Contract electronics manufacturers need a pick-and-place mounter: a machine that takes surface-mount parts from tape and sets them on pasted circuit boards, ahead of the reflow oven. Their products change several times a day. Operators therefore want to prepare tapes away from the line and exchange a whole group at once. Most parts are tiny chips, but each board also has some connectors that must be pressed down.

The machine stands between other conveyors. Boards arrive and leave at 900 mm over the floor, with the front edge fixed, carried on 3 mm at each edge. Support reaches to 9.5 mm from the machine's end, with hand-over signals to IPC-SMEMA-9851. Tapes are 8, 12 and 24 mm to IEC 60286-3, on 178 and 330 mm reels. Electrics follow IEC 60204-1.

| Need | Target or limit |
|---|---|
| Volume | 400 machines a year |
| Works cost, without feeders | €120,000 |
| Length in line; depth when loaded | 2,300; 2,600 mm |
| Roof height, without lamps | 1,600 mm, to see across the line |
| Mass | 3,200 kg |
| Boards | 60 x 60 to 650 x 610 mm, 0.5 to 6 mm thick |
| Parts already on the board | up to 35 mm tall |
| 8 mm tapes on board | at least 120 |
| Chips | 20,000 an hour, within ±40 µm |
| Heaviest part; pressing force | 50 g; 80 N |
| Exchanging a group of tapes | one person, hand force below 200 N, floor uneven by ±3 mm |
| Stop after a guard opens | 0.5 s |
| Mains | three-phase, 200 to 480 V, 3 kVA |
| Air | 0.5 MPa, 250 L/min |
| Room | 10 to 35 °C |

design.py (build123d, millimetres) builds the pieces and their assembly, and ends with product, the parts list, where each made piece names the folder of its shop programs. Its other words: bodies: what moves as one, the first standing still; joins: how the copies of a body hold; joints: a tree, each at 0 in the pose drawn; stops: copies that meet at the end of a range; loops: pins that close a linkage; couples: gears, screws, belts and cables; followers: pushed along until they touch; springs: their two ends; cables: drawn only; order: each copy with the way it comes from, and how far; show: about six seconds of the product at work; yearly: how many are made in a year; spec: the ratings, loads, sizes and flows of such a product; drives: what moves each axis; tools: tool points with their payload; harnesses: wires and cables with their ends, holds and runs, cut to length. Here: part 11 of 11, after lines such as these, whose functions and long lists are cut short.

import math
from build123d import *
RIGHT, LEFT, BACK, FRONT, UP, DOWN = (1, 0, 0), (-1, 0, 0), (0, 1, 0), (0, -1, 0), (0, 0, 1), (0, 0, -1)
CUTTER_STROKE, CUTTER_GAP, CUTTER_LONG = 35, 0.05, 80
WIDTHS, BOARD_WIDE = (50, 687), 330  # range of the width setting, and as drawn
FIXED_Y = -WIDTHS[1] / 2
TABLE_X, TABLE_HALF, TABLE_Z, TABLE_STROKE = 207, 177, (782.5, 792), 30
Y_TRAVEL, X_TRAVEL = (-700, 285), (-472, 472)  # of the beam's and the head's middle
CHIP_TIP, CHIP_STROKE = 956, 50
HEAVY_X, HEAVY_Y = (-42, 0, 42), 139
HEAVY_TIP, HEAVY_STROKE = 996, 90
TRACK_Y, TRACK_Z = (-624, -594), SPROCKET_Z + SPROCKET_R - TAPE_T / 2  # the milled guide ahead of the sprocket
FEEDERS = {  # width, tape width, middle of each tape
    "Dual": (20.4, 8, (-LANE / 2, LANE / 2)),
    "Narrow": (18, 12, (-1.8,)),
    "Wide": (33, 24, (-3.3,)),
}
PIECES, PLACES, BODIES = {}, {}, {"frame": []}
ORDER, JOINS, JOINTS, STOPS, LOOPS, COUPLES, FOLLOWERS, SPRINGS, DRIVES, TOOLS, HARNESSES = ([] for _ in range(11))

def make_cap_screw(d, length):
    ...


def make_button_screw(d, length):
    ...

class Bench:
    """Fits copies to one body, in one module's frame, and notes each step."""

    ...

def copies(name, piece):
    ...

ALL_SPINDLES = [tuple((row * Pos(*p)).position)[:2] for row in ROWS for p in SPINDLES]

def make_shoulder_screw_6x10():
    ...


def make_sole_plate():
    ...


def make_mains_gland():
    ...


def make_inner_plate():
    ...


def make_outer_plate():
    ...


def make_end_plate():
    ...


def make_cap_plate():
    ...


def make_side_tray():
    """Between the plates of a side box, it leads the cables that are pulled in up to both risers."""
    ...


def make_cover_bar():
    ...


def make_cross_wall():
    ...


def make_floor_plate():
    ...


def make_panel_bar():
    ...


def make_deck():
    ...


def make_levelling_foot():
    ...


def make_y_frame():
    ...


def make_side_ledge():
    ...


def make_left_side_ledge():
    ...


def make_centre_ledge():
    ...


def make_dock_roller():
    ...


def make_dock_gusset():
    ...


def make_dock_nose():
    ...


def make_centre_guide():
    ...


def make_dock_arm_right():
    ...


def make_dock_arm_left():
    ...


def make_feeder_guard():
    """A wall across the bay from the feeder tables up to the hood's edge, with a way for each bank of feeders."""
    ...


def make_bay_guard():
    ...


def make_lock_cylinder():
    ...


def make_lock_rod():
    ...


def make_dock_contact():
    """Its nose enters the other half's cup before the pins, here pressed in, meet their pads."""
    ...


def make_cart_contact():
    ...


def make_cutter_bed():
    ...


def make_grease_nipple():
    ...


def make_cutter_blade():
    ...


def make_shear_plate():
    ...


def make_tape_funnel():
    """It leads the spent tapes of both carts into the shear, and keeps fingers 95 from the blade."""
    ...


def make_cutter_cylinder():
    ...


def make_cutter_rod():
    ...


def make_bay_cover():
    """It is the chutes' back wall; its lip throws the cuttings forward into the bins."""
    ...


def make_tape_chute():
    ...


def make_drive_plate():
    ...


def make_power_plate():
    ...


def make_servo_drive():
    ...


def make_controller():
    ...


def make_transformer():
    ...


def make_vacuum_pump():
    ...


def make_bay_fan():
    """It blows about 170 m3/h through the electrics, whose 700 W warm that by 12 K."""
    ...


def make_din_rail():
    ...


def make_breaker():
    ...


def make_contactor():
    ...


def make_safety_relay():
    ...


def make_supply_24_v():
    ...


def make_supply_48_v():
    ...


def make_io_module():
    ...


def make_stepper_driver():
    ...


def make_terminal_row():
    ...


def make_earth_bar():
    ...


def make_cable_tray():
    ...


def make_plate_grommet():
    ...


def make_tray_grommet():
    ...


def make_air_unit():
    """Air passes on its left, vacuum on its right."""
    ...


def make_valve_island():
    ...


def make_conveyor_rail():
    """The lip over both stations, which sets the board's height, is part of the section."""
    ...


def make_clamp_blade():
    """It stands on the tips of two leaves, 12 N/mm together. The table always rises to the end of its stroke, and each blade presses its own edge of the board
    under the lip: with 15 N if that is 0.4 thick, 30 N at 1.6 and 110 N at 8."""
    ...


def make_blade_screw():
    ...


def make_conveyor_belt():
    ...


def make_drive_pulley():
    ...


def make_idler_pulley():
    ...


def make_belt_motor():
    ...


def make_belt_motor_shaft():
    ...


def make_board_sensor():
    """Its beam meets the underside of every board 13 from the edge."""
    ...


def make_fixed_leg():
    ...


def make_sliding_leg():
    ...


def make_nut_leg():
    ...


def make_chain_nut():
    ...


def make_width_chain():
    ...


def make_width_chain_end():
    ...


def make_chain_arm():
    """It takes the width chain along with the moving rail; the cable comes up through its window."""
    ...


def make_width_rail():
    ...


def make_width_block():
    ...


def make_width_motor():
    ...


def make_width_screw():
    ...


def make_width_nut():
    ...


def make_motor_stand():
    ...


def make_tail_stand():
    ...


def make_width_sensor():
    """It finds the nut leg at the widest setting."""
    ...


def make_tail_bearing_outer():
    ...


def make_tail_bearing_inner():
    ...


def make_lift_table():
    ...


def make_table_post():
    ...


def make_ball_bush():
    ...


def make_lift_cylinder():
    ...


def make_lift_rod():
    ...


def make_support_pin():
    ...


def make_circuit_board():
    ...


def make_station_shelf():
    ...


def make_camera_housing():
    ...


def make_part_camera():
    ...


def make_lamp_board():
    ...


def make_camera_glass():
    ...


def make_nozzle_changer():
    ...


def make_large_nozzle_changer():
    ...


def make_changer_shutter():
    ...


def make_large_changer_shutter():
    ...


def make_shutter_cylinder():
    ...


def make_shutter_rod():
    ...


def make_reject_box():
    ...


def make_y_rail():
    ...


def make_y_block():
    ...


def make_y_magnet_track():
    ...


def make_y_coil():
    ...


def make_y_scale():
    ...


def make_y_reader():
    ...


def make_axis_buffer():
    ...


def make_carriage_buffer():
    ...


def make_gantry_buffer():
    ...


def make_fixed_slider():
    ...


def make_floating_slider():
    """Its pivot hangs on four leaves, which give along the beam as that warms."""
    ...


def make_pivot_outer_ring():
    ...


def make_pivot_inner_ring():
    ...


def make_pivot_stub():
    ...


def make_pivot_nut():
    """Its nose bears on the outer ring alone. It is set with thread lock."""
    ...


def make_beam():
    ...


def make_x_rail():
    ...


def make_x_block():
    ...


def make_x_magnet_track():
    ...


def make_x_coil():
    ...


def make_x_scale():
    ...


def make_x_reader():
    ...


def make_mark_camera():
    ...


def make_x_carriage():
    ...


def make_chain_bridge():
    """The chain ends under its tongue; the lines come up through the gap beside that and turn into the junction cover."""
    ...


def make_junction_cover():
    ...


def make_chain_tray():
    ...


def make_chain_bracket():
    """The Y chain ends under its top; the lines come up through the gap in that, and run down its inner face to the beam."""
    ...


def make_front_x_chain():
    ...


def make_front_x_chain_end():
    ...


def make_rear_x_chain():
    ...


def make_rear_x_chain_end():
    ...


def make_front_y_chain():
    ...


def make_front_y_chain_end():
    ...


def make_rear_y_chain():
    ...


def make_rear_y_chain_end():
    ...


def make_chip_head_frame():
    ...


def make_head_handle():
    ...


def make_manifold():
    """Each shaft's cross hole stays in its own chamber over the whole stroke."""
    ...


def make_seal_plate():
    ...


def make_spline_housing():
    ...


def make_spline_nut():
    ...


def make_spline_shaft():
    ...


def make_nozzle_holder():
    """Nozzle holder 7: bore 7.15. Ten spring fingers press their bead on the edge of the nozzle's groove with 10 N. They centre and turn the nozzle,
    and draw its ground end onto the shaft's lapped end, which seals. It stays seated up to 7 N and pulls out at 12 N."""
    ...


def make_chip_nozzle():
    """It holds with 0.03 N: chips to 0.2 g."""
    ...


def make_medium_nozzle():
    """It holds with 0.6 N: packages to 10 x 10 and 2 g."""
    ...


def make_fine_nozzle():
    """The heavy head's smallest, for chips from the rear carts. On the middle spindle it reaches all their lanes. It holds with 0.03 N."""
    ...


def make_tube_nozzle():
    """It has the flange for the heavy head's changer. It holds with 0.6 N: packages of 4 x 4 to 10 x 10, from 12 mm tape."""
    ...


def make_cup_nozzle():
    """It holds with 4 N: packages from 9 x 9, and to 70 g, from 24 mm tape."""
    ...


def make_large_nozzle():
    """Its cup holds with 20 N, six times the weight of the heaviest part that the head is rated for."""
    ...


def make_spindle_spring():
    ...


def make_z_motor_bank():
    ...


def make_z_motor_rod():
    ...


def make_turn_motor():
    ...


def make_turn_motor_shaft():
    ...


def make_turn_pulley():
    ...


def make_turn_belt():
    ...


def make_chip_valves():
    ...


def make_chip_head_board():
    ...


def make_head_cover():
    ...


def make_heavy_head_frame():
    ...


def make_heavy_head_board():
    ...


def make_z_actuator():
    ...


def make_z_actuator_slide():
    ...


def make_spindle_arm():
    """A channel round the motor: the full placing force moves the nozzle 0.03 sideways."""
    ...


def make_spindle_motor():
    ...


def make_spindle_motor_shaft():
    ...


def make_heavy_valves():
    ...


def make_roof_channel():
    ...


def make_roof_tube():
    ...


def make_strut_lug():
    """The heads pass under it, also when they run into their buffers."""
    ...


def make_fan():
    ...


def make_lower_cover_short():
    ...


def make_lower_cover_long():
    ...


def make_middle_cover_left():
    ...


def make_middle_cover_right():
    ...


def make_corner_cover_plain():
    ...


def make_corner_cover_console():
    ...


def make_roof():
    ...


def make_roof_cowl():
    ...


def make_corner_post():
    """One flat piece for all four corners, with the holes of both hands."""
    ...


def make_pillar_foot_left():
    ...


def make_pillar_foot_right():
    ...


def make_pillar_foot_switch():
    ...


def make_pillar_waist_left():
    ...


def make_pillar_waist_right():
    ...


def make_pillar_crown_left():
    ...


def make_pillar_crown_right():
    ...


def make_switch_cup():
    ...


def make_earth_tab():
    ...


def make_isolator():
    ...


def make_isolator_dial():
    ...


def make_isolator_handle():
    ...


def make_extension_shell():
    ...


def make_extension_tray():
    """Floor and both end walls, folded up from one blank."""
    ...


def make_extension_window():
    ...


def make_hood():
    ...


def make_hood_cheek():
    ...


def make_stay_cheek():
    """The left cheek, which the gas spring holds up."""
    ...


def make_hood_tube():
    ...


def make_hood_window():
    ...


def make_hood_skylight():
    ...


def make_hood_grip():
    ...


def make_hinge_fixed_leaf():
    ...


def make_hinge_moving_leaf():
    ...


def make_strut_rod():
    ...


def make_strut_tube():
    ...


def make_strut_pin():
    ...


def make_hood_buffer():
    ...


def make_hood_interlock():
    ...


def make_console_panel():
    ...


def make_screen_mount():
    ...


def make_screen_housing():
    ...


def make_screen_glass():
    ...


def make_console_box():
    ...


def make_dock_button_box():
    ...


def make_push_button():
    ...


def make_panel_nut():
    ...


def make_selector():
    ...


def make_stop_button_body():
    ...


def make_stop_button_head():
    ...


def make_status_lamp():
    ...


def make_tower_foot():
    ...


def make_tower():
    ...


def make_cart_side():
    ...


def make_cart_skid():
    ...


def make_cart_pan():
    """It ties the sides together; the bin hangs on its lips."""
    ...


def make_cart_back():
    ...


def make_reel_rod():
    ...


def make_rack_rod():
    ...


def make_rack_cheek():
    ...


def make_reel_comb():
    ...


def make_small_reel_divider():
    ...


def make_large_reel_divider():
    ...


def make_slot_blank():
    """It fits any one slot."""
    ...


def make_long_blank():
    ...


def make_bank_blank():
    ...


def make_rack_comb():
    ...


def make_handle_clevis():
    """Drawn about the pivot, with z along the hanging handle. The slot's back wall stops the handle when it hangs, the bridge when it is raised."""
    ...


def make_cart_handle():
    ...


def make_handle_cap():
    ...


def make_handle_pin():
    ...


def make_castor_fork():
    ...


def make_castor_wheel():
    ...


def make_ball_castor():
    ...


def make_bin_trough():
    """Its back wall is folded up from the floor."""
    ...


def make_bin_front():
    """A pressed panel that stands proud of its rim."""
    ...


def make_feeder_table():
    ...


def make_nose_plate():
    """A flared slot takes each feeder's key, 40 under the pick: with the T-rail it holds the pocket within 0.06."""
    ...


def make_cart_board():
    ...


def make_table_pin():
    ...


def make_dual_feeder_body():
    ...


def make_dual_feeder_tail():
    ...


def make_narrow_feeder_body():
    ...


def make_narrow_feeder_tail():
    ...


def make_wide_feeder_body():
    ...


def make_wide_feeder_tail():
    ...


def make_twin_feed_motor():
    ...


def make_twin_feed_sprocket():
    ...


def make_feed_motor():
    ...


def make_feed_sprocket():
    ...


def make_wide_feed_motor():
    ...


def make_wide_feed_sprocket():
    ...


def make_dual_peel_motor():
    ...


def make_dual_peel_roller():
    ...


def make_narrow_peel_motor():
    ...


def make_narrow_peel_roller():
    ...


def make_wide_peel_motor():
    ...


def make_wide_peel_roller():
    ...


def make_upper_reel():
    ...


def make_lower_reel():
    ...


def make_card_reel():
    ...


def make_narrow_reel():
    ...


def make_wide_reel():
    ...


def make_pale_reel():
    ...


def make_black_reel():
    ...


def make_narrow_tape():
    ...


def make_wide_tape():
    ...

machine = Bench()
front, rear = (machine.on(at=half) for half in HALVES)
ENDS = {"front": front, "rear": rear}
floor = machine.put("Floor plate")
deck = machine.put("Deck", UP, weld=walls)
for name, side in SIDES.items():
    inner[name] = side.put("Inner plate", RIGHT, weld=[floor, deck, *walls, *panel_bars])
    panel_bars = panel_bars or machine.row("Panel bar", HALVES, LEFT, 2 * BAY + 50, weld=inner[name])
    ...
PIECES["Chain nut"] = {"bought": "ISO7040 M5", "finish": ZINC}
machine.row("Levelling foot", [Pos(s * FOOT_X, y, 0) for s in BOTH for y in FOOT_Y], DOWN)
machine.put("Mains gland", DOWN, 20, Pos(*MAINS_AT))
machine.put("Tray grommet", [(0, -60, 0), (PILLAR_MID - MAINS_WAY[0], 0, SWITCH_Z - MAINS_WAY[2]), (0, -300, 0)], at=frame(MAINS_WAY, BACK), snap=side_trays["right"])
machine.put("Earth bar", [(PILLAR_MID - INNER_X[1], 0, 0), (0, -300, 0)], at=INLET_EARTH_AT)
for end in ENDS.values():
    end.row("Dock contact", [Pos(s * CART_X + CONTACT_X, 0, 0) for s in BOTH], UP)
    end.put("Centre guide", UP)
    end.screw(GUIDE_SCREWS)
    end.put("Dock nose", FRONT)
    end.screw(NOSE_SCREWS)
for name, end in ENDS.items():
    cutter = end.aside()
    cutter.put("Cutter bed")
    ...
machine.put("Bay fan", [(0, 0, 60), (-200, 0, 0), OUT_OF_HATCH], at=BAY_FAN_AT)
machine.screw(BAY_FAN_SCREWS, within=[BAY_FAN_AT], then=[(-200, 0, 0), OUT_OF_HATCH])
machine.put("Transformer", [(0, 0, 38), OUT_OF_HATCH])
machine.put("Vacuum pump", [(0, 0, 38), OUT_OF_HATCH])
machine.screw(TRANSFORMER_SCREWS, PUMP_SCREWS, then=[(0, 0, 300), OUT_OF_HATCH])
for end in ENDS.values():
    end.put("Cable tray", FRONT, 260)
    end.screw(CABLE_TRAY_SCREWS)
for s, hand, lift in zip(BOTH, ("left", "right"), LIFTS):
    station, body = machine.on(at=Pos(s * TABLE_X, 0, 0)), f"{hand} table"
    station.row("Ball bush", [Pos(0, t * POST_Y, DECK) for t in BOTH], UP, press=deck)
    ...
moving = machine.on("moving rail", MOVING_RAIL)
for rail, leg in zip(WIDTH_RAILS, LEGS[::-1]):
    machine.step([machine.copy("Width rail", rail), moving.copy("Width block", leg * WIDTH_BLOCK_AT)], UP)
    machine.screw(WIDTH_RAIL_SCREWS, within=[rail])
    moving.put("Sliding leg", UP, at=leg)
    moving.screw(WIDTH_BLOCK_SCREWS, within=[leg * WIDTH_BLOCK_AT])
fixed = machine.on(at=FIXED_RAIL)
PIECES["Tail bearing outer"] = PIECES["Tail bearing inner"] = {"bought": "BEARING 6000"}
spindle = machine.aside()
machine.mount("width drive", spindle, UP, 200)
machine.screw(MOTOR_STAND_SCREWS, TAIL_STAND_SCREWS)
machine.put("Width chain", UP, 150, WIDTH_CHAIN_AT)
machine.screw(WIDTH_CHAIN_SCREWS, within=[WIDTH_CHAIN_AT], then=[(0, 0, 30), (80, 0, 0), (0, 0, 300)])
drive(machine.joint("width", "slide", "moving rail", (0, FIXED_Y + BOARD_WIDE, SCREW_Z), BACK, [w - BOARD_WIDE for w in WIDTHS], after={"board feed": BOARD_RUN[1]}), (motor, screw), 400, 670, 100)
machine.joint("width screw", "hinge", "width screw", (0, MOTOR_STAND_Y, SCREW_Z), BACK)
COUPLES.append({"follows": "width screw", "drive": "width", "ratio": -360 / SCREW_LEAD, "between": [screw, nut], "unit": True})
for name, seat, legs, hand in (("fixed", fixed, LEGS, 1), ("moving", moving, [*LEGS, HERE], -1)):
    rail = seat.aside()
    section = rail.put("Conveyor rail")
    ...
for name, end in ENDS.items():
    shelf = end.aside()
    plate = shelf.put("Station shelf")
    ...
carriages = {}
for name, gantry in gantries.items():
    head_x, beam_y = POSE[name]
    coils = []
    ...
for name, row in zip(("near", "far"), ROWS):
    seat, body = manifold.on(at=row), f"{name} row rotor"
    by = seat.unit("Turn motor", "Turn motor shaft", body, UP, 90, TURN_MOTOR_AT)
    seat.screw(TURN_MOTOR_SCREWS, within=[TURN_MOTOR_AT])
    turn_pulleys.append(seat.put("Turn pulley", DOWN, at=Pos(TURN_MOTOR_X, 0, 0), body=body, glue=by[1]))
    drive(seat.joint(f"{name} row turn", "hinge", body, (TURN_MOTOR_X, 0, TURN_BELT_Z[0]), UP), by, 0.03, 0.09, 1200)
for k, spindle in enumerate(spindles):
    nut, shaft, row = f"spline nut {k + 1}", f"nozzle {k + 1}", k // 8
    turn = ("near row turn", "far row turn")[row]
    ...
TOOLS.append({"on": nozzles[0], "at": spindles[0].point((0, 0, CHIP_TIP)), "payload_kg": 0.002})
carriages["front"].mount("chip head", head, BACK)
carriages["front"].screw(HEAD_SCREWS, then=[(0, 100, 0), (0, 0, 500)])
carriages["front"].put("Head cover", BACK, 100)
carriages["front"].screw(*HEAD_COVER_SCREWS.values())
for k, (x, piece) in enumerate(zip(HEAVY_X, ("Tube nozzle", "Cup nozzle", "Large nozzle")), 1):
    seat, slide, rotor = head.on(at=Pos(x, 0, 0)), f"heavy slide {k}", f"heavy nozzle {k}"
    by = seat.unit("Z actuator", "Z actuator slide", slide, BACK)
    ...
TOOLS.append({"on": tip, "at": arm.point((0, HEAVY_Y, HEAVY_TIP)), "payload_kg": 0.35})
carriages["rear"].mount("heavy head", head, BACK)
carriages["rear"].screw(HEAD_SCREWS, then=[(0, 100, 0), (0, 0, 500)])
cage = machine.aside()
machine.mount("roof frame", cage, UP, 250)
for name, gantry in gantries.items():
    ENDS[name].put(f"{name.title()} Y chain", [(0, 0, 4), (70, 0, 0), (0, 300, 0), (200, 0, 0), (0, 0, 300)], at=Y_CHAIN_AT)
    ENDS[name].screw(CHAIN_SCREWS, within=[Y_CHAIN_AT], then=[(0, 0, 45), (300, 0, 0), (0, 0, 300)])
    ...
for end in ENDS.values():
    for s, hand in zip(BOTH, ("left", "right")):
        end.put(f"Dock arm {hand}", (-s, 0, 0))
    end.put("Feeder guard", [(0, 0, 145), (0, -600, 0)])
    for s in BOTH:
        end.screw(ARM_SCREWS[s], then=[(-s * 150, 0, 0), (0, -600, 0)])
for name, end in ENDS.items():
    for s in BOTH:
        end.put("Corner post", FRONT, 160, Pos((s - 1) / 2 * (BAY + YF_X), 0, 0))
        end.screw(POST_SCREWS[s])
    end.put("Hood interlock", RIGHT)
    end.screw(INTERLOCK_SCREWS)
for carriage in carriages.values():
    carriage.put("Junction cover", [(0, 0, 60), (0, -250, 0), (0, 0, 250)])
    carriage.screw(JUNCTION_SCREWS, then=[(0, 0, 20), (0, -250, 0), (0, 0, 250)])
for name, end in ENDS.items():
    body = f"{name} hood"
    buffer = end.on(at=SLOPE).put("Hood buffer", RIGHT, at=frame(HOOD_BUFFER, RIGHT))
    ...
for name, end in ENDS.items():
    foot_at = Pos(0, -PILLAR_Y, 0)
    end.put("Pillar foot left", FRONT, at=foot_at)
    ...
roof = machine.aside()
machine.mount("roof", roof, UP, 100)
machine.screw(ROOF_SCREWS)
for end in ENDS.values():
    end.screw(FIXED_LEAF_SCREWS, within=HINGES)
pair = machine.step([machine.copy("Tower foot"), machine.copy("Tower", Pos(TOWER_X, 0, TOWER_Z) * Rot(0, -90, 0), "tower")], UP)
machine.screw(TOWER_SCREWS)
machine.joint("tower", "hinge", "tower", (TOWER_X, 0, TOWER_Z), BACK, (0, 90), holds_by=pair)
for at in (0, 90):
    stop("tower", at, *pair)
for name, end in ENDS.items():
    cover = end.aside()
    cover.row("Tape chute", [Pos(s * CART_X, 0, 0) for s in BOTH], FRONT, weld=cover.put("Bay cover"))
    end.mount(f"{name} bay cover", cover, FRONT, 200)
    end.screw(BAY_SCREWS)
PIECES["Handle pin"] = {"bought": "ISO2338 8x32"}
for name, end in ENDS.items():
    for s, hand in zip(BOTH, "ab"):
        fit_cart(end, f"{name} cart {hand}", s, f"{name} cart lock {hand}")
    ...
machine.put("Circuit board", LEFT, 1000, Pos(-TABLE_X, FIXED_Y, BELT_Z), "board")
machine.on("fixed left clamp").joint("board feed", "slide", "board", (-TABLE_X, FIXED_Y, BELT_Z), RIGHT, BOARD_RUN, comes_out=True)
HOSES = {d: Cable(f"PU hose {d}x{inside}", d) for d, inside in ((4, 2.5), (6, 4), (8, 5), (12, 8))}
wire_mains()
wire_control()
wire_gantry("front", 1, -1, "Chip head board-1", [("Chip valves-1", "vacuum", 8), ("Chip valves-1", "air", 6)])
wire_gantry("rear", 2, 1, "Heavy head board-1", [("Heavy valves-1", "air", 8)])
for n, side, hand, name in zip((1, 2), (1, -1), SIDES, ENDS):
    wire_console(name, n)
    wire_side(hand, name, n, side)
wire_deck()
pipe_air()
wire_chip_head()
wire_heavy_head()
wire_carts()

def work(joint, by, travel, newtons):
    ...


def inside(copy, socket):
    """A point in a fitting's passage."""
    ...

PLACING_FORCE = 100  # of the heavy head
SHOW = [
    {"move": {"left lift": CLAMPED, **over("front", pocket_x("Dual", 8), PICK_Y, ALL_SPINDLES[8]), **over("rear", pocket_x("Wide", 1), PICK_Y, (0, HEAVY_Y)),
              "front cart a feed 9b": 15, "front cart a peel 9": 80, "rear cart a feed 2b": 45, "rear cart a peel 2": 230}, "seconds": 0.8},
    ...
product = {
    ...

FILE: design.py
    "pieces": PIECES,
    "bodies": BODIES,
    "joins": JOINS,
    "joints": JOINTS,
    "stops": STOPS,
    "loops": LOOPS,
    "couples": COUPLES,
    "followers": FOLLOWERS,
    "springs": SPRINGS,
    "drives": DRIVES,
    "tools": TOOLS,
    # Supplies
    #   Mains 3 x 200 to 480 V, 2.5 kVA, 7.2 A, 4G2.5: gland, isolator, breaker C16, transformer
    #   Earth, 2.5 mm2, neither switched nor fused: from the cord to the bar on the base; from there to the switch cover and the bars on both gear plates, which earth drives, transformer and supplies
    #   200 V 7 A from the transformer: 24 V supply and vacuum pump; through two contactors in series, both servo drives and the 48 V supply
    #   24 V 20 A: controller, drives' logic, safety relay, and through the IO module's protected outputs valves, lamps, fans; through the relay's contacts, the feeders
    #   48 V 10 A, behind the contactors: stepper driver and both head boards, which make 24 V 5 A for their servos, valves and brakes, and 5 V for the encoders
    #   Air 0.5 MPa, 200 L/min, hose 8 x 5: air unit, then valve island, the heavy head's ejectors and, through a second regulator at 20 kPa, the chip head's blow-off
    #   Vacuum -85 kPa: pump, hose 12 x 8, filter in the air unit, hose 8 x 5 through both chains, chip valves, manifold, hollow shafts
    # Loads and inputs
    #   Y coils 4, X coils 2: a servo drive for each gantry, 4G0.75 screened, through the Y chain, and the X chain to the carriage
    #   Y readers 4, X readers 2: the same drive, 6 x 0.14 screened, the same way
    #   Z motor bank, turn motors, chip valves: chip head board; Z actuators with brakes, spindle motors, heavy valves: heavy head board; AWG 24 and 26
    #   Head boards: 4 x 0.75 and a CAN cable through both chains; mark and part cameras, screens: controller, Cat6 with power
    #   Width motor, belt motors 2: stepper driver, 4 x 0.34, the moving rail's through the width chain
    #   Feed motors: 24 V and CAN from the IO module, 4 x 0.5, through dock contact and cart contact to the cart board, which fuses each slot; peel motors: their feed motor's driver
    #   Lift 2, cutter 2, shutter 2 and lock cylinders 4: valve island, hose 4 x 2.5; their reed switches: its inputs; valve island: IO module, IO-Link, all 3 x 0.14
    #   Machines before and after: IO module, SMEMA, 4 x 0.34, through each side's inlet; factory network: controller, Cat6, through the left one
    #   Board sensors, width sensor, push buttons, selectors, lamp boards, status lamps, tower, fans: IO module, 0.14 mm2
    # Safety circuit
    #   Inputs, two channels each: stop buttons 2, hood interlocks 2, and a pair of loops through each cart's docking contact and the two switches of each of its slots, which only a feeder or a blank holds shut
    #   After 0.2 s: STO, and both contactors take the power from gantries, heads, belts and width drive; without power the drives short their coils
    #   It closes again only by a console's reset key, with both mirror contacts and the exhaust valve's monitor made; the cart locks keep their air
    "cables": [],
    "harnesses": [harness.words() for harness in HARNESSES],
    "order": ORDER,
    "show": SHOW,
    "spec": {
        "size": [2010, 2320, None],
        "grams": 2810000,
        "volts": 200,
        "watts": 2500,
        "bar": 5,
        "work": [*[work(f"{name} {axis}", "motor", travel[1] - travel[0], newtons) for name in ENDS for axis, travel, newtons in (("x", X_TRAVEL, 150), ("y", Y_TRAVEL, 600))],
                 work("nozzle 1 z", "motor", CHIP_STROKE, 3), work("heavy 2 z", "motor", HEAVY_STROKE, PLACING_FORCE), work("width", "motor", WIDTHS[1] - WIDTHS[0], 100),
                 work("left lift", "fluid", TABLE_STROKE, 200), work("front cutter", "fluid", CUTTER_STROKE, 500)],
        "loads": [{"on": "Cup nozzle-2", "newtons": PLACING_FORCE, "way": list(UP), "at": carriages["rear"].point((0, HEAVY_Y, HEAVY_TIP))},
                  {"on": "Lift table-1", "newtons": 2 * PLACING_FORCE, "way": list(DOWN), "at": [-TABLE_X, FIXED_Y + BOARD_WIDE / 2, TABLE_Z[1]]}],
        "flows": [{"of": "air", "bar": -0.85, "in": carriages["front"].point((*ALL_SPINDLES[0], CHIP_TIP + 1)), "out": inside("Chip valves-1", "vacuum"), "bore": 0.6},
                  {"of": "air", "bar": 5, "in": inside("Air unit-1", "air in"), "out": inside("Air unit-1", "island"), "bore": 4}],
        "mates": [["Nozzle holder-1", "nozzle holder 7"], ["Chip nozzle-2", "nozzle 7"], ["Large nozzle-1", "nozzle 7"], ["Card reel-1", "reel 330"],
                  *[[f"{kind} feeder body-1", f"tape track {tape}", Bench(PLACES[f"{kind} feeder body"][0]).point((lanes[0], sum(TRACK_Y) / 2, TRACK_Z)), list(BACK)] for kind, (_, tape, lanes) in FEEDERS.items()]],
    },
}

if __name__ == "__main__":
    assembly = Compound(children=[
        *copies("Floor plate", make_floor_plate()),  # Floor plate
        *copies("Cross wall", make_cross_wall()),  # Cross wall
        *copies("Deck", make_deck()),  # Deck
        *copies("Inner plate", make_inner_plate()),  # Inner plate
        *copies("Panel bar", make_panel_bar()),  # Panel bar
        *copies("Sole plate", make_sole_plate()),  # Sole plate
        *copies("Outer plate", make_outer_plate()),  # Outer plate
        *copies("End plate", make_end_plate()),  # End plate
        *copies("Cap plate", make_cap_plate()),  # Cap plate
        *copies("Cover bar", make_cover_bar()),  # Cover bar
        *copies("Side ledge", make_side_ledge()),  # Side ledge
        *copies("Left side ledge", make_left_side_ledge()),  # Left side ledge
        *copies("Bay guard", make_bay_guard()),  # Bay guard
        *copies("Centre ledge", make_centre_ledge()),  # Centre ledge
        *copies("Dock gusset", make_dock_gusset()),  # Dock gusset
        *copies("Levelling foot", make_levelling_foot()),  # Levelling foot
        *copies("Chain nut", make_chain_nut()),  # Chain nut
        *copies("Mains gland", make_mains_gland()),  # Mains gland
        *copies("Dock contact", make_dock_contact()),  # Dock contact
        *copies("Dock roller", make_dock_roller()),  # Dock roller
        *copies("Earth bar", make_earth_bar()),  # Earth bar
        *copies("Cutter bed", make_cutter_bed()),  # Cutter bed
        *copies("Grease nipple", make_grease_nipple()),  # Grease nipple
        *copies("Cutter blade", make_cutter_blade()),  # Cutter blade
        *copies("Shear plate", make_shear_plate()),  # Shear plate
        *copies("Tape funnel", make_tape_funnel()),  # Tape funnel
        *copies("Cutter cylinder", make_cutter_cylinder()),  # Cutter cylinder
        *copies("Cutter rod", make_cutter_rod()),  # Cutter rod
        *copies("Transformer", make_transformer()),  # Transformer
        *copies("Vacuum pump", make_vacuum_pump()),  # Vacuum pump
        *copies("Bay fan", make_bay_fan()),  # Bay fan
        *copies("Drive plate", make_drive_plate()),  # Drive plate
        *copies("Servo drive", make_servo_drive()),  # Servo drive
        *copies("Controller", make_controller()),  # Controller
        *copies("Cable tray", make_cable_tray()),  # Cable tray
        *copies("Side tray", make_side_tray()),  # Side tray
        *copies("Width chain", make_width_chain()),  # Width chain
        *copies("Width chain end", make_width_chain_end()),  # Width chain end
        *copies("Chain arm", make_chain_arm()),  # Chain arm
        *copies("Power plate", make_power_plate()),  # Power plate
        *copies("Plate grommet", make_plate_grommet()),  # Plate grommet
        *copies("Tray grommet", make_tray_grommet()),  # Tray grommet
        *copies("DIN rail", make_din_rail()),  # DIN rail
        *copies("Breaker", make_breaker()),  # Breaker
        *copies("Contactor", make_contactor()),  # Contactor
        *copies("Safety relay", make_safety_relay()),  # Safety relay
        *copies("Supply 24 V", make_supply_24_v()),  # Supply 24 V
        *copies("Supply 48 V", make_supply_48_v()),  # Supply 48 V
        *copies("IO module", make_io_module()),  # IO module
        *copies("Stepper driver", make_stepper_driver()),  # Stepper driver
        *copies("Terminal row", make_terminal_row()),  # Terminal row
        *copies("Air unit", make_air_unit()),  # Air unit
        *copies("Valve island", make_valve_island()),  # Valve island
        *copies("Ball bush", make_ball_bush()),  # Ball bush
        *copies("Lift cylinder", make_lift_cylinder()),  # Lift cylinder
        *copies("Lift rod", make_lift_rod()),  # Lift rod
        *copies("Lift table", make_lift_table()),  # Lift table
        *copies("Table post", make_table_post()),  # Table post
        *copies("Support pin", make_support_pin()),  # Support pin
        *copies("Width rail", make_width_rail()),  # Width rail
        *copies("Width block", make_width_block()),  # Width block
        *copies("Sliding leg", make_sliding_leg()),  # Sliding leg
        *copies("Fixed leg", make_fixed_leg()),  # Fixed leg
        *copies("Width motor", make_width_motor()),  # Width motor
        *copies("Width screw", make_width_screw()),  # Width screw
        *copies("Width nut", make_width_nut()),  # Width nut
        *copies("Motor stand", make_motor_stand()),  # Motor stand
        *copies("Nut leg", make_nut_leg()),  # Nut leg
        *copies("Tail bearing outer", make_tail_bearing_outer()),  # Tail bearing outer
        *copies("Tail bearing inner", make_tail_bearing_inner()),  # Tail bearing inner
        *copies("Tail stand", make_tail_stand()),  # Tail stand
        *copies("Width sensor", make_width_sensor()),  # Width sensor
        *copies("Conveyor rail", make_conveyor_rail()),  # Conveyor rail
        *copies("Belt motor", make_belt_motor()),  # Belt motor
        *copies("Belt motor shaft", make_belt_motor_shaft()),  # Belt motor shaft
        *copies("Drive pulley", make_drive_pulley()),  # Drive pulley
        *copies("Idler pulley", make_idler_pulley()),  # Idler pulley
        *copies("Shoulder screw 6x10", make_shoulder_screw_6x10()),  # Shoulder screw 6x10
        *copies("Conveyor belt", make_conveyor_belt()),  # Conveyor belt
        *copies("Clamp blade", make_clamp_blade()),  # Clamp blade
        *copies("Blade screw", make_blade_screw()),  # Blade screw
        *copies("Board sensor", make_board_sensor()),  # Board sensor
        *copies("Station shelf", make_station_shelf()),  # Station shelf
        *copies("Part camera", make_part_camera()),  # Part camera
        *copies("Camera housing", make_camera_housing()),  # Camera housing
        *copies("Nozzle changer", make_nozzle_changer()),  # Nozzle changer
        *copies("Large nozzle changer", make_large_nozzle_changer()),  # Large nozzle changer
        *copies("Lamp board", make_lamp_board()),  # Lamp board
        *copies("Camera glass", make_camera_glass()),  # Camera glass
        *copies("Chip nozzle", make_chip_nozzle()),  # Chip nozzle
        *copies("Medium nozzle", make_medium_nozzle()),  # Medium nozzle
        *copies("Changer shutter", make_changer_shutter()),  # Changer shutter
        *copies("Large changer shutter", make_large_changer_shutter()),  # Large changer shutter
        *copies("Shutter cylinder", make_shutter_cylinder()),  # Shutter cylinder
        *copies("Shutter rod", make_shutter_rod()),  # Shutter rod
        *copies("Reject box", make_reject_box()),  # Reject box
        *copies("Large nozzle", make_large_nozzle()),  # Large nozzle
        *copies("Cup nozzle", make_cup_nozzle()),  # Cup nozzle
        *copies("Tube nozzle", make_tube_nozzle()),  # Tube nozzle
        *copies("Fine nozzle", make_fine_nozzle()),  # Fine nozzle
        *copies("Y frame", make_y_frame()),  # Y frame
        *copies("Centre guide", make_centre_guide()),  # Centre guide
        *copies("Dock nose", make_dock_nose()),  # Dock nose
        *copies("Y rail", make_y_rail()),  # Y rail
        *copies("Y magnet track", make_y_magnet_track()),  # Y magnet track
        *copies("Y scale", make_y_scale()),  # Y scale
        *copies("Y block", make_y_block()),  # Y block
        *copies("Floating slider", make_floating_slider()),  # Floating slider
        *copies("Pivot outer ring", make_pivot_outer_ring()),  # Pivot outer ring
        *copies("Pivot inner ring", make_pivot_inner_ring()),  # Pivot inner ring
        *copies("Pivot stub", make_pivot_stub()),  # Pivot stub
        *copies("Pivot nut", make_pivot_nut()),  # Pivot nut
        *copies("Y coil", make_y_coil()),  # Y coil
        *copies("Y reader", make_y_reader()),  # Y reader
        *copies("Fixed slider", make_fixed_slider()),  # Fixed slider
        *copies("Beam", make_beam()),  # Beam
        *copies("X rail", make_x_rail()),  # X rail
        *copies("X magnet track", make_x_magnet_track()),  # X magnet track
        *copies("X scale", make_x_scale()),  # X scale
        *copies("Chain tray", make_chain_tray()),  # Chain tray
        *copies("Front X chain", make_front_x_chain()),  # Front X chain
        *copies("Front X chain end", make_front_x_chain_end()),  # Front X chain end
        *copies("X block", make_x_block()),  # X block
        *copies("X carriage", make_x_carriage()),  # X carriage
        *copies("X coil", make_x_coil()),  # X coil
        *copies("X reader", make_x_reader()),  # X reader
        *copies("Mark camera", make_mark_camera()),  # Mark camera
        *copies("Axis buffer", make_axis_buffer()),  # Axis buffer
        *copies("Carriage buffer", make_carriage_buffer()),  # Carriage buffer
        *copies("Gantry buffer", make_gantry_buffer()),  # Gantry buffer
        *copies("Chain bridge", make_chain_bridge()),  # Chain bridge
        *copies("Junction cover", make_junction_cover()),  # Junction cover
        *copies("Rear X chain", make_rear_x_chain()),  # Rear X chain
        *copies("Rear X chain end", make_rear_x_chain_end()),  # Rear X chain end
        *copies("Chip head frame", make_chip_head_frame()),  # Chip head frame
        *copies("Head handle", make_head_handle()),  # Head handle
        *copies("Spline housing", make_spline_housing()),  # Spline housing
        *copies("Spline nut", make_spline_nut()),  # Spline nut
        *copies("Manifold", make_manifold()),  # Manifold
        *copies("Turn motor", make_turn_motor()),  # Turn motor
        *copies("Turn motor shaft", make_turn_motor_shaft()),  # Turn motor shaft
        *copies("Turn pulley", make_turn_pulley()),  # Turn pulley
        *copies("Turn belt", make_turn_belt()),  # Turn belt
        *copies("Seal plate", make_seal_plate()),  # Seal plate
        *copies("Chip valves", make_chip_valves()),  # Chip valves
        *copies("Spindle spring", make_spindle_spring()),  # Spindle spring
        *copies("Spline shaft", make_spline_shaft()),  # Spline shaft
        *copies("Z motor bank", make_z_motor_bank()),  # Z motor bank
        *copies("Z motor rod", make_z_motor_rod()),  # Z motor rod
        *copies("Chip head board", make_chip_head_board()),  # Chip head board
        *copies("Nozzle holder", make_nozzle_holder()),  # Nozzle holder
        *copies("Head cover", make_head_cover()),  # Head cover
        *copies("Heavy head frame", make_heavy_head_frame()),  # Heavy head frame
        *copies("Heavy valves", make_heavy_valves()),  # Heavy valves
        *copies("Z actuator", make_z_actuator()),  # Z actuator
        *copies("Z actuator slide", make_z_actuator_slide()),  # Z actuator slide
        *copies("Spindle arm", make_spindle_arm()),  # Spindle arm
        *copies("Spindle motor", make_spindle_motor()),  # Spindle motor
        *copies("Spindle motor shaft", make_spindle_motor_shaft()),  # Spindle motor shaft
        *copies("Heavy head board", make_heavy_head_board()),  # Heavy head board
        *copies("Roof tube", make_roof_tube()),  # Roof tube
        *copies("Roof channel", make_roof_channel()),  # Roof channel
        *copies("Strut lug", make_strut_lug()),  # Strut lug
        *copies("Fan", make_fan()),  # Fan
        *copies("Front Y chain", make_front_y_chain()),  # Front Y chain
        *copies("Front Y chain end", make_front_y_chain_end()),  # Front Y chain end
        *copies("Chain bracket", make_chain_bracket()),  # Chain bracket
        *copies("Rear Y chain", make_rear_y_chain()),  # Rear Y chain
        *copies("Rear Y chain end", make_rear_y_chain_end()),  # Rear Y chain end
        *copies("Corner post", make_corner_post()),  # Corner post
        *copies("Hood interlock", make_hood_interlock()),  # Hood interlock
        *copies("Hood buffer", make_hood_buffer()),  # Hood buffer
        *copies("Hood", make_hood()),  # Hood
        *copies("Stay cheek", make_stay_cheek()),  # Stay cheek
        *copies("Hood cheek", make_hood_cheek()),  # Hood cheek
        *copies("Hood tube", make_hood_tube()),  # Hood tube
        *copies("Hinge moving leaf", make_hinge_moving_leaf()),  # Hinge moving leaf
        *copies("Hinge fixed leaf", make_hinge_fixed_leaf()),  # Hinge fixed leaf
        *copies("Hood skylight", make_hood_skylight()),  # Hood skylight
        *copies("Hood window", make_hood_window()),  # Hood window
        *copies("Hood grip", make_hood_grip()),  # Hood grip
        *copies("Strut rod", make_strut_rod()),  # Strut rod
        *copies("Strut tube", make_strut_tube()),  # Strut tube
        *copies("Strut pin", make_strut_pin()),  # Strut pin
        *copies("Pillar foot left", make_pillar_foot_left()),  # Pillar foot left
        *copies("Pillar foot switch", make_pillar_foot_switch()),  # Pillar foot switch
        *copies("Switch cup", make_switch_cup()),  # Switch cup
        *copies("Earth tab", make_earth_tab()),  # Earth tab
        *copies("Isolator", make_isolator()),  # Isolator
        *copies("Isolator dial", make_isolator_dial()),  # Isolator dial
        *copies("Isolator handle", make_isolator_handle()),  # Isolator handle
        *copies("Pillar waist left", make_pillar_waist_left()),  # Pillar waist left
        *copies("Dock button box", make_dock_button_box()),  # Dock button box
        *copies("Push button", make_push_button()),  # Push button
        *copies("Pillar waist right", make_pillar_waist_right()),  # Pillar waist right
        *copies("Pillar crown left", make_pillar_crown_left()),  # Pillar crown left
        *copies("Console box", make_console_box()),  # Console box
        *copies("Selector", make_selector()),  # Selector
        *copies("Stop button body", make_stop_button_body()),  # Stop button body
        *copies("Stop button head", make_stop_button_head()),  # Stop button head
        *copies("Panel nut", make_panel_nut()),  # Panel nut
        *copies("Pillar crown right", make_pillar_crown_right()),  # Pillar crown right
        *copies("Console panel", make_console_panel()),  # Console panel
        *copies("Screen mount", make_screen_mount()),  # Screen mount
        *copies("Screen housing", make_screen_housing()),  # Screen housing
        *copies("Screen glass", make_screen_glass()),  # Screen glass
        *copies("Pillar foot right", make_pillar_foot_right()),  # Pillar foot right
        *copies("Lower cover short", make_lower_cover_short()),  # Lower cover short
        *copies("Lower cover long", make_lower_cover_long()),  # Lower cover long
        *copies("Middle cover right", make_middle_cover_right()),  # Middle cover right
        *copies("Corner cover plain", make_corner_cover_plain()),  # Corner cover plain
        *copies("Corner cover console", make_corner_cover_console()),  # Corner cover console
        *copies("Extension tray", make_extension_tray()),  # Extension tray
        *copies("Extension shell", make_extension_shell()),  # Extension shell
        *copies("Extension window", make_extension_window()),  # Extension window
        *copies("Status lamp", make_status_lamp()),  # Status lamp
        *copies("Middle cover left", make_middle_cover_left()),  # Middle cover left
        *copies("Roof", make_roof()),  # Roof
        *copies("Roof cowl", make_roof_cowl()),  # Roof cowl
        *copies("Tower foot", make_tower_foot()),  # Tower foot
        *copies("Tower", make_tower()),  # Tower
        *copies("Dock arm left", make_dock_arm_left()),  # Dock arm left
        *copies("Dock arm right", make_dock_arm_right()),  # Dock arm right
        *copies("Feeder guard", make_feeder_guard()),  # Feeder guard
        *copies("Bay cover", make_bay_cover()),  # Bay cover
        *copies("Tape chute", make_tape_chute()),  # Tape chute
        *copies("Cart pan", make_cart_pan()),  # Cart pan
        *copies("Cart back", make_cart_back()),  # Cart back
        *copies("Cart side", make_cart_side()),  # Cart side
        *copies("Cart skid", make_cart_skid()),  # Cart skid
        *copies("Reel rod", make_reel_rod()),  # Reel rod
        *copies("Reel comb", make_reel_comb()),  # Reel comb
        *copies("Rack rod", make_rack_rod()),  # Rack rod
        *copies("Rack cheek", make_rack_cheek()),  # Rack cheek
        *copies("Rack comb", make_rack_comb()),  # Rack comb
        *copies("Small reel divider", make_small_reel_divider()),  # Small reel divider
        *copies("Large reel divider", make_large_reel_divider()),  # Large reel divider
        *copies("Slot blank", make_slot_blank()),  # Slot blank
        *copies("Long blank", make_long_blank()),  # Long blank
        *copies("Bank blank", make_bank_blank()),  # Bank blank
        *copies("Handle clevis", make_handle_clevis()),  # Handle clevis
        *copies("Castor fork", make_castor_fork()),  # Castor fork
        *copies("Castor wheel", make_castor_wheel()),  # Castor wheel
        *copies("Ball castor", make_ball_castor()),  # Ball castor
        *copies("Feeder table", make_feeder_table()),  # Feeder table
        *copies("Table pin", make_table_pin()),  # Table pin
        *copies("Cart board", make_cart_board()),  # Cart board
        *copies("Cart contact", make_cart_contact()),  # Cart contact
        *copies("Nose plate", make_nose_plate()),  # Nose plate
        *copies("Cart handle", make_cart_handle()),  # Cart handle
        *copies("Handle cap", make_handle_cap()),  # Handle cap
        *copies("Handle pin", make_handle_pin()),  # Handle pin
        *copies("Bin trough", make_bin_trough()),  # Bin trough
        *copies("Bin front", make_bin_front()),  # Bin front
        *copies("Dual feeder body", make_dual_feeder_body()),  # Dual feeder body
        *copies("Dual feeder tail", make_dual_feeder_tail()),  # Dual feeder tail
        *copies("Twin feed motor", make_twin_feed_motor()),  # Twin feed motor
        *copies("Twin feed sprocket", make_twin_feed_sprocket()),  # Twin feed sprocket
        *copies("Dual peel motor", make_dual_peel_motor()),  # Dual peel motor
        *copies("Dual peel roller", make_dual_peel_roller()),  # Dual peel roller
        *copies("Narrow peel motor", make_narrow_peel_motor()),  # Narrow peel motor
        *copies("Narrow peel roller", make_narrow_peel_roller()),  # Narrow peel roller
        *copies("Wide peel motor", make_wide_peel_motor()),  # Wide peel motor
        *copies("Wide peel roller", make_wide_peel_roller()),  # Wide peel roller
        *copies("Upper reel", make_upper_reel()),  # Upper reel
        *copies("Lower reel", make_lower_reel()),  # Lower reel
        *copies("Lock cylinder", make_lock_cylinder()),  # Lock cylinder
        *copies("Lock rod", make_lock_rod()),  # Lock rod
        *copies("Narrow feeder body", make_narrow_feeder_body()),  # Narrow feeder body
        *copies("Narrow feeder tail", make_narrow_feeder_tail()),  # Narrow feeder tail
        *copies("Feed motor", make_feed_motor()),  # Feed motor
        *copies("Feed sprocket", make_feed_sprocket()),  # Feed sprocket
        *copies("Wide feed motor", make_wide_feed_motor()),  # Wide feed motor
        *copies("Wide feed sprocket", make_wide_feed_sprocket()),  # Wide feed sprocket
        *copies("Wide feeder body", make_wide_feeder_body()),  # Wide feeder body
        *copies("Wide feeder tail", make_wide_feeder_tail()),  # Wide feeder tail
        *copies("Card reel", make_card_reel()),  # Card reel
        *copies("Narrow tape", make_narrow_tape()),  # Narrow tape
        *copies("Narrow reel", make_narrow_reel()),  # Narrow reel
        *copies("Wide reel", make_wide_reel()),  # Wide reel
        *copies("Wide tape", make_wide_tape()),  # Wide tape
        *copies("Pale reel", make_pale_reel()),  # Pale reel
        *copies("Black reel", make_black_reel()),  # Black reel
        *copies("Circuit board", make_circuit_board()),  # Circuit board
        *copies("Button screw M3x6", make_button_screw(3, 6)),  # Button screw M3x6
        *copies("Button screw M4x5", make_button_screw(4, 5)),  # Button screw M4x5
        *copies("Button screw M4x6", make_button_screw(4, 6)),  # Button screw M4x6
        *copies("Button screw M4x8", make_button_screw(4, 8)),  # Button screw M4x8
        *copies("Button screw M4x10", make_button_screw(4, 10)),  # Button screw M4x10
        *copies("Button screw M5x8", make_button_screw(5, 8)),  # Button screw M5x8
        *copies("Button screw M5x10", make_button_screw(5, 10)),  # Button screw M5x10
        *copies("Button screw M5x12", make_button_screw(5, 12)),  # Button screw M5x12
        *copies("Button screw M6x16", make_button_screw(6, 16)),  # Button screw M6x16
        *copies("Button screw M10x25", make_button_screw(10, 25)),  # Button screw M10x25
        *copies("Cap screw M2x6", make_cap_screw(2, 6)),  # Cap screw M2x6
        *copies("Cap screw M3x8", make_cap_screw(3, 8)),  # Cap screw M3x8
        *copies("Cap screw M3x10", make_cap_screw(3, 10)),  # Cap screw M3x10
        *copies("Cap screw M3x12", make_cap_screw(3, 12)),  # Cap screw M3x12
        *copies("Cap screw M3x25", make_cap_screw(3, 25)),  # Cap screw M3x25
        *copies("Cap screw M3x30", make_cap_screw(3, 30)),  # Cap screw M3x30
        *copies("Cap screw M3x45", make_cap_screw(3, 45)),  # Cap screw M3x45
        *copies("Cap screw M4x8", make_cap_screw(4, 8)),  # Cap screw M4x8
        *copies("Cap screw M4x10", make_cap_screw(4, 10)),  # Cap screw M4x10
        *copies("Cap screw M4x12", make_cap_screw(4, 12)),  # Cap screw M4x12
        *copies("Cap screw M4x16", make_cap_screw(4, 16)),  # Cap screw M4x16
        *copies("Cap screw M4x20", make_cap_screw(4, 20)),  # Cap screw M4x20
        *copies("Cap screw M4x25", make_cap_screw(4, 25)),  # Cap screw M4x25
        *copies("Cap screw M4x30", make_cap_screw(4, 30)),  # Cap screw M4x30
        *copies("Cap screw M4x35", make_cap_screw(4, 35)),  # Cap screw M4x35
        *copies("Cap screw M4x60", make_cap_screw(4, 60)),  # Cap screw M4x60
        *copies("Cap screw M5x12", make_cap_screw(5, 12)),  # Cap screw M5x12
        *copies("Cap screw M5x16", make_cap_screw(5, 16)),  # Cap screw M5x16
        *copies("Cap screw M5x20", make_cap_screw(5, 20)),  # Cap screw M5x20
        *copies("Cap screw M6x30", make_cap_screw(6, 30)),  # Cap screw M6x30
        *copies("Cap screw M5x90", make_cap_screw(5, 90)),  # Cap screw M5x90
        *copies("Cap screw M6x12", make_cap_screw(6, 12)),  # Cap screw M6x12
        *copies("Cap screw M6x16", make_cap_screw(6, 16)),  # Cap screw M6x16
        *copies("Cap screw M6x20", make_cap_screw(6, 20)),  # Cap screw M6x20
        *copies("Cap screw M6x25", make_cap_screw(6, 25)),  # Cap screw M6x25
        *copies("Cap screw M8x16", make_cap_screw(8, 16)),  # Cap screw M8x16
        *copies("Cap screw M8x20", make_cap_screw(8, 20)),  # Cap screw M8x20
        *copies("Cap screw M8x25", make_cap_screw(8, 25)),  # Cap screw M8x25
        *copies("Cap screw M8x30", make_cap_screw(8, 30)),  # Cap screw M8x30
        *copies("Cap screw M8x40", make_cap_screw(8, 40)),  # Cap screw M8x40
        *copies("Cap screw M8x45", make_cap_screw(8, 45)),  # Cap screw M8x45
        *copies("Cap screw M12x55", make_cap_screw(12, 55)),  # Cap screw M12x55
    ])
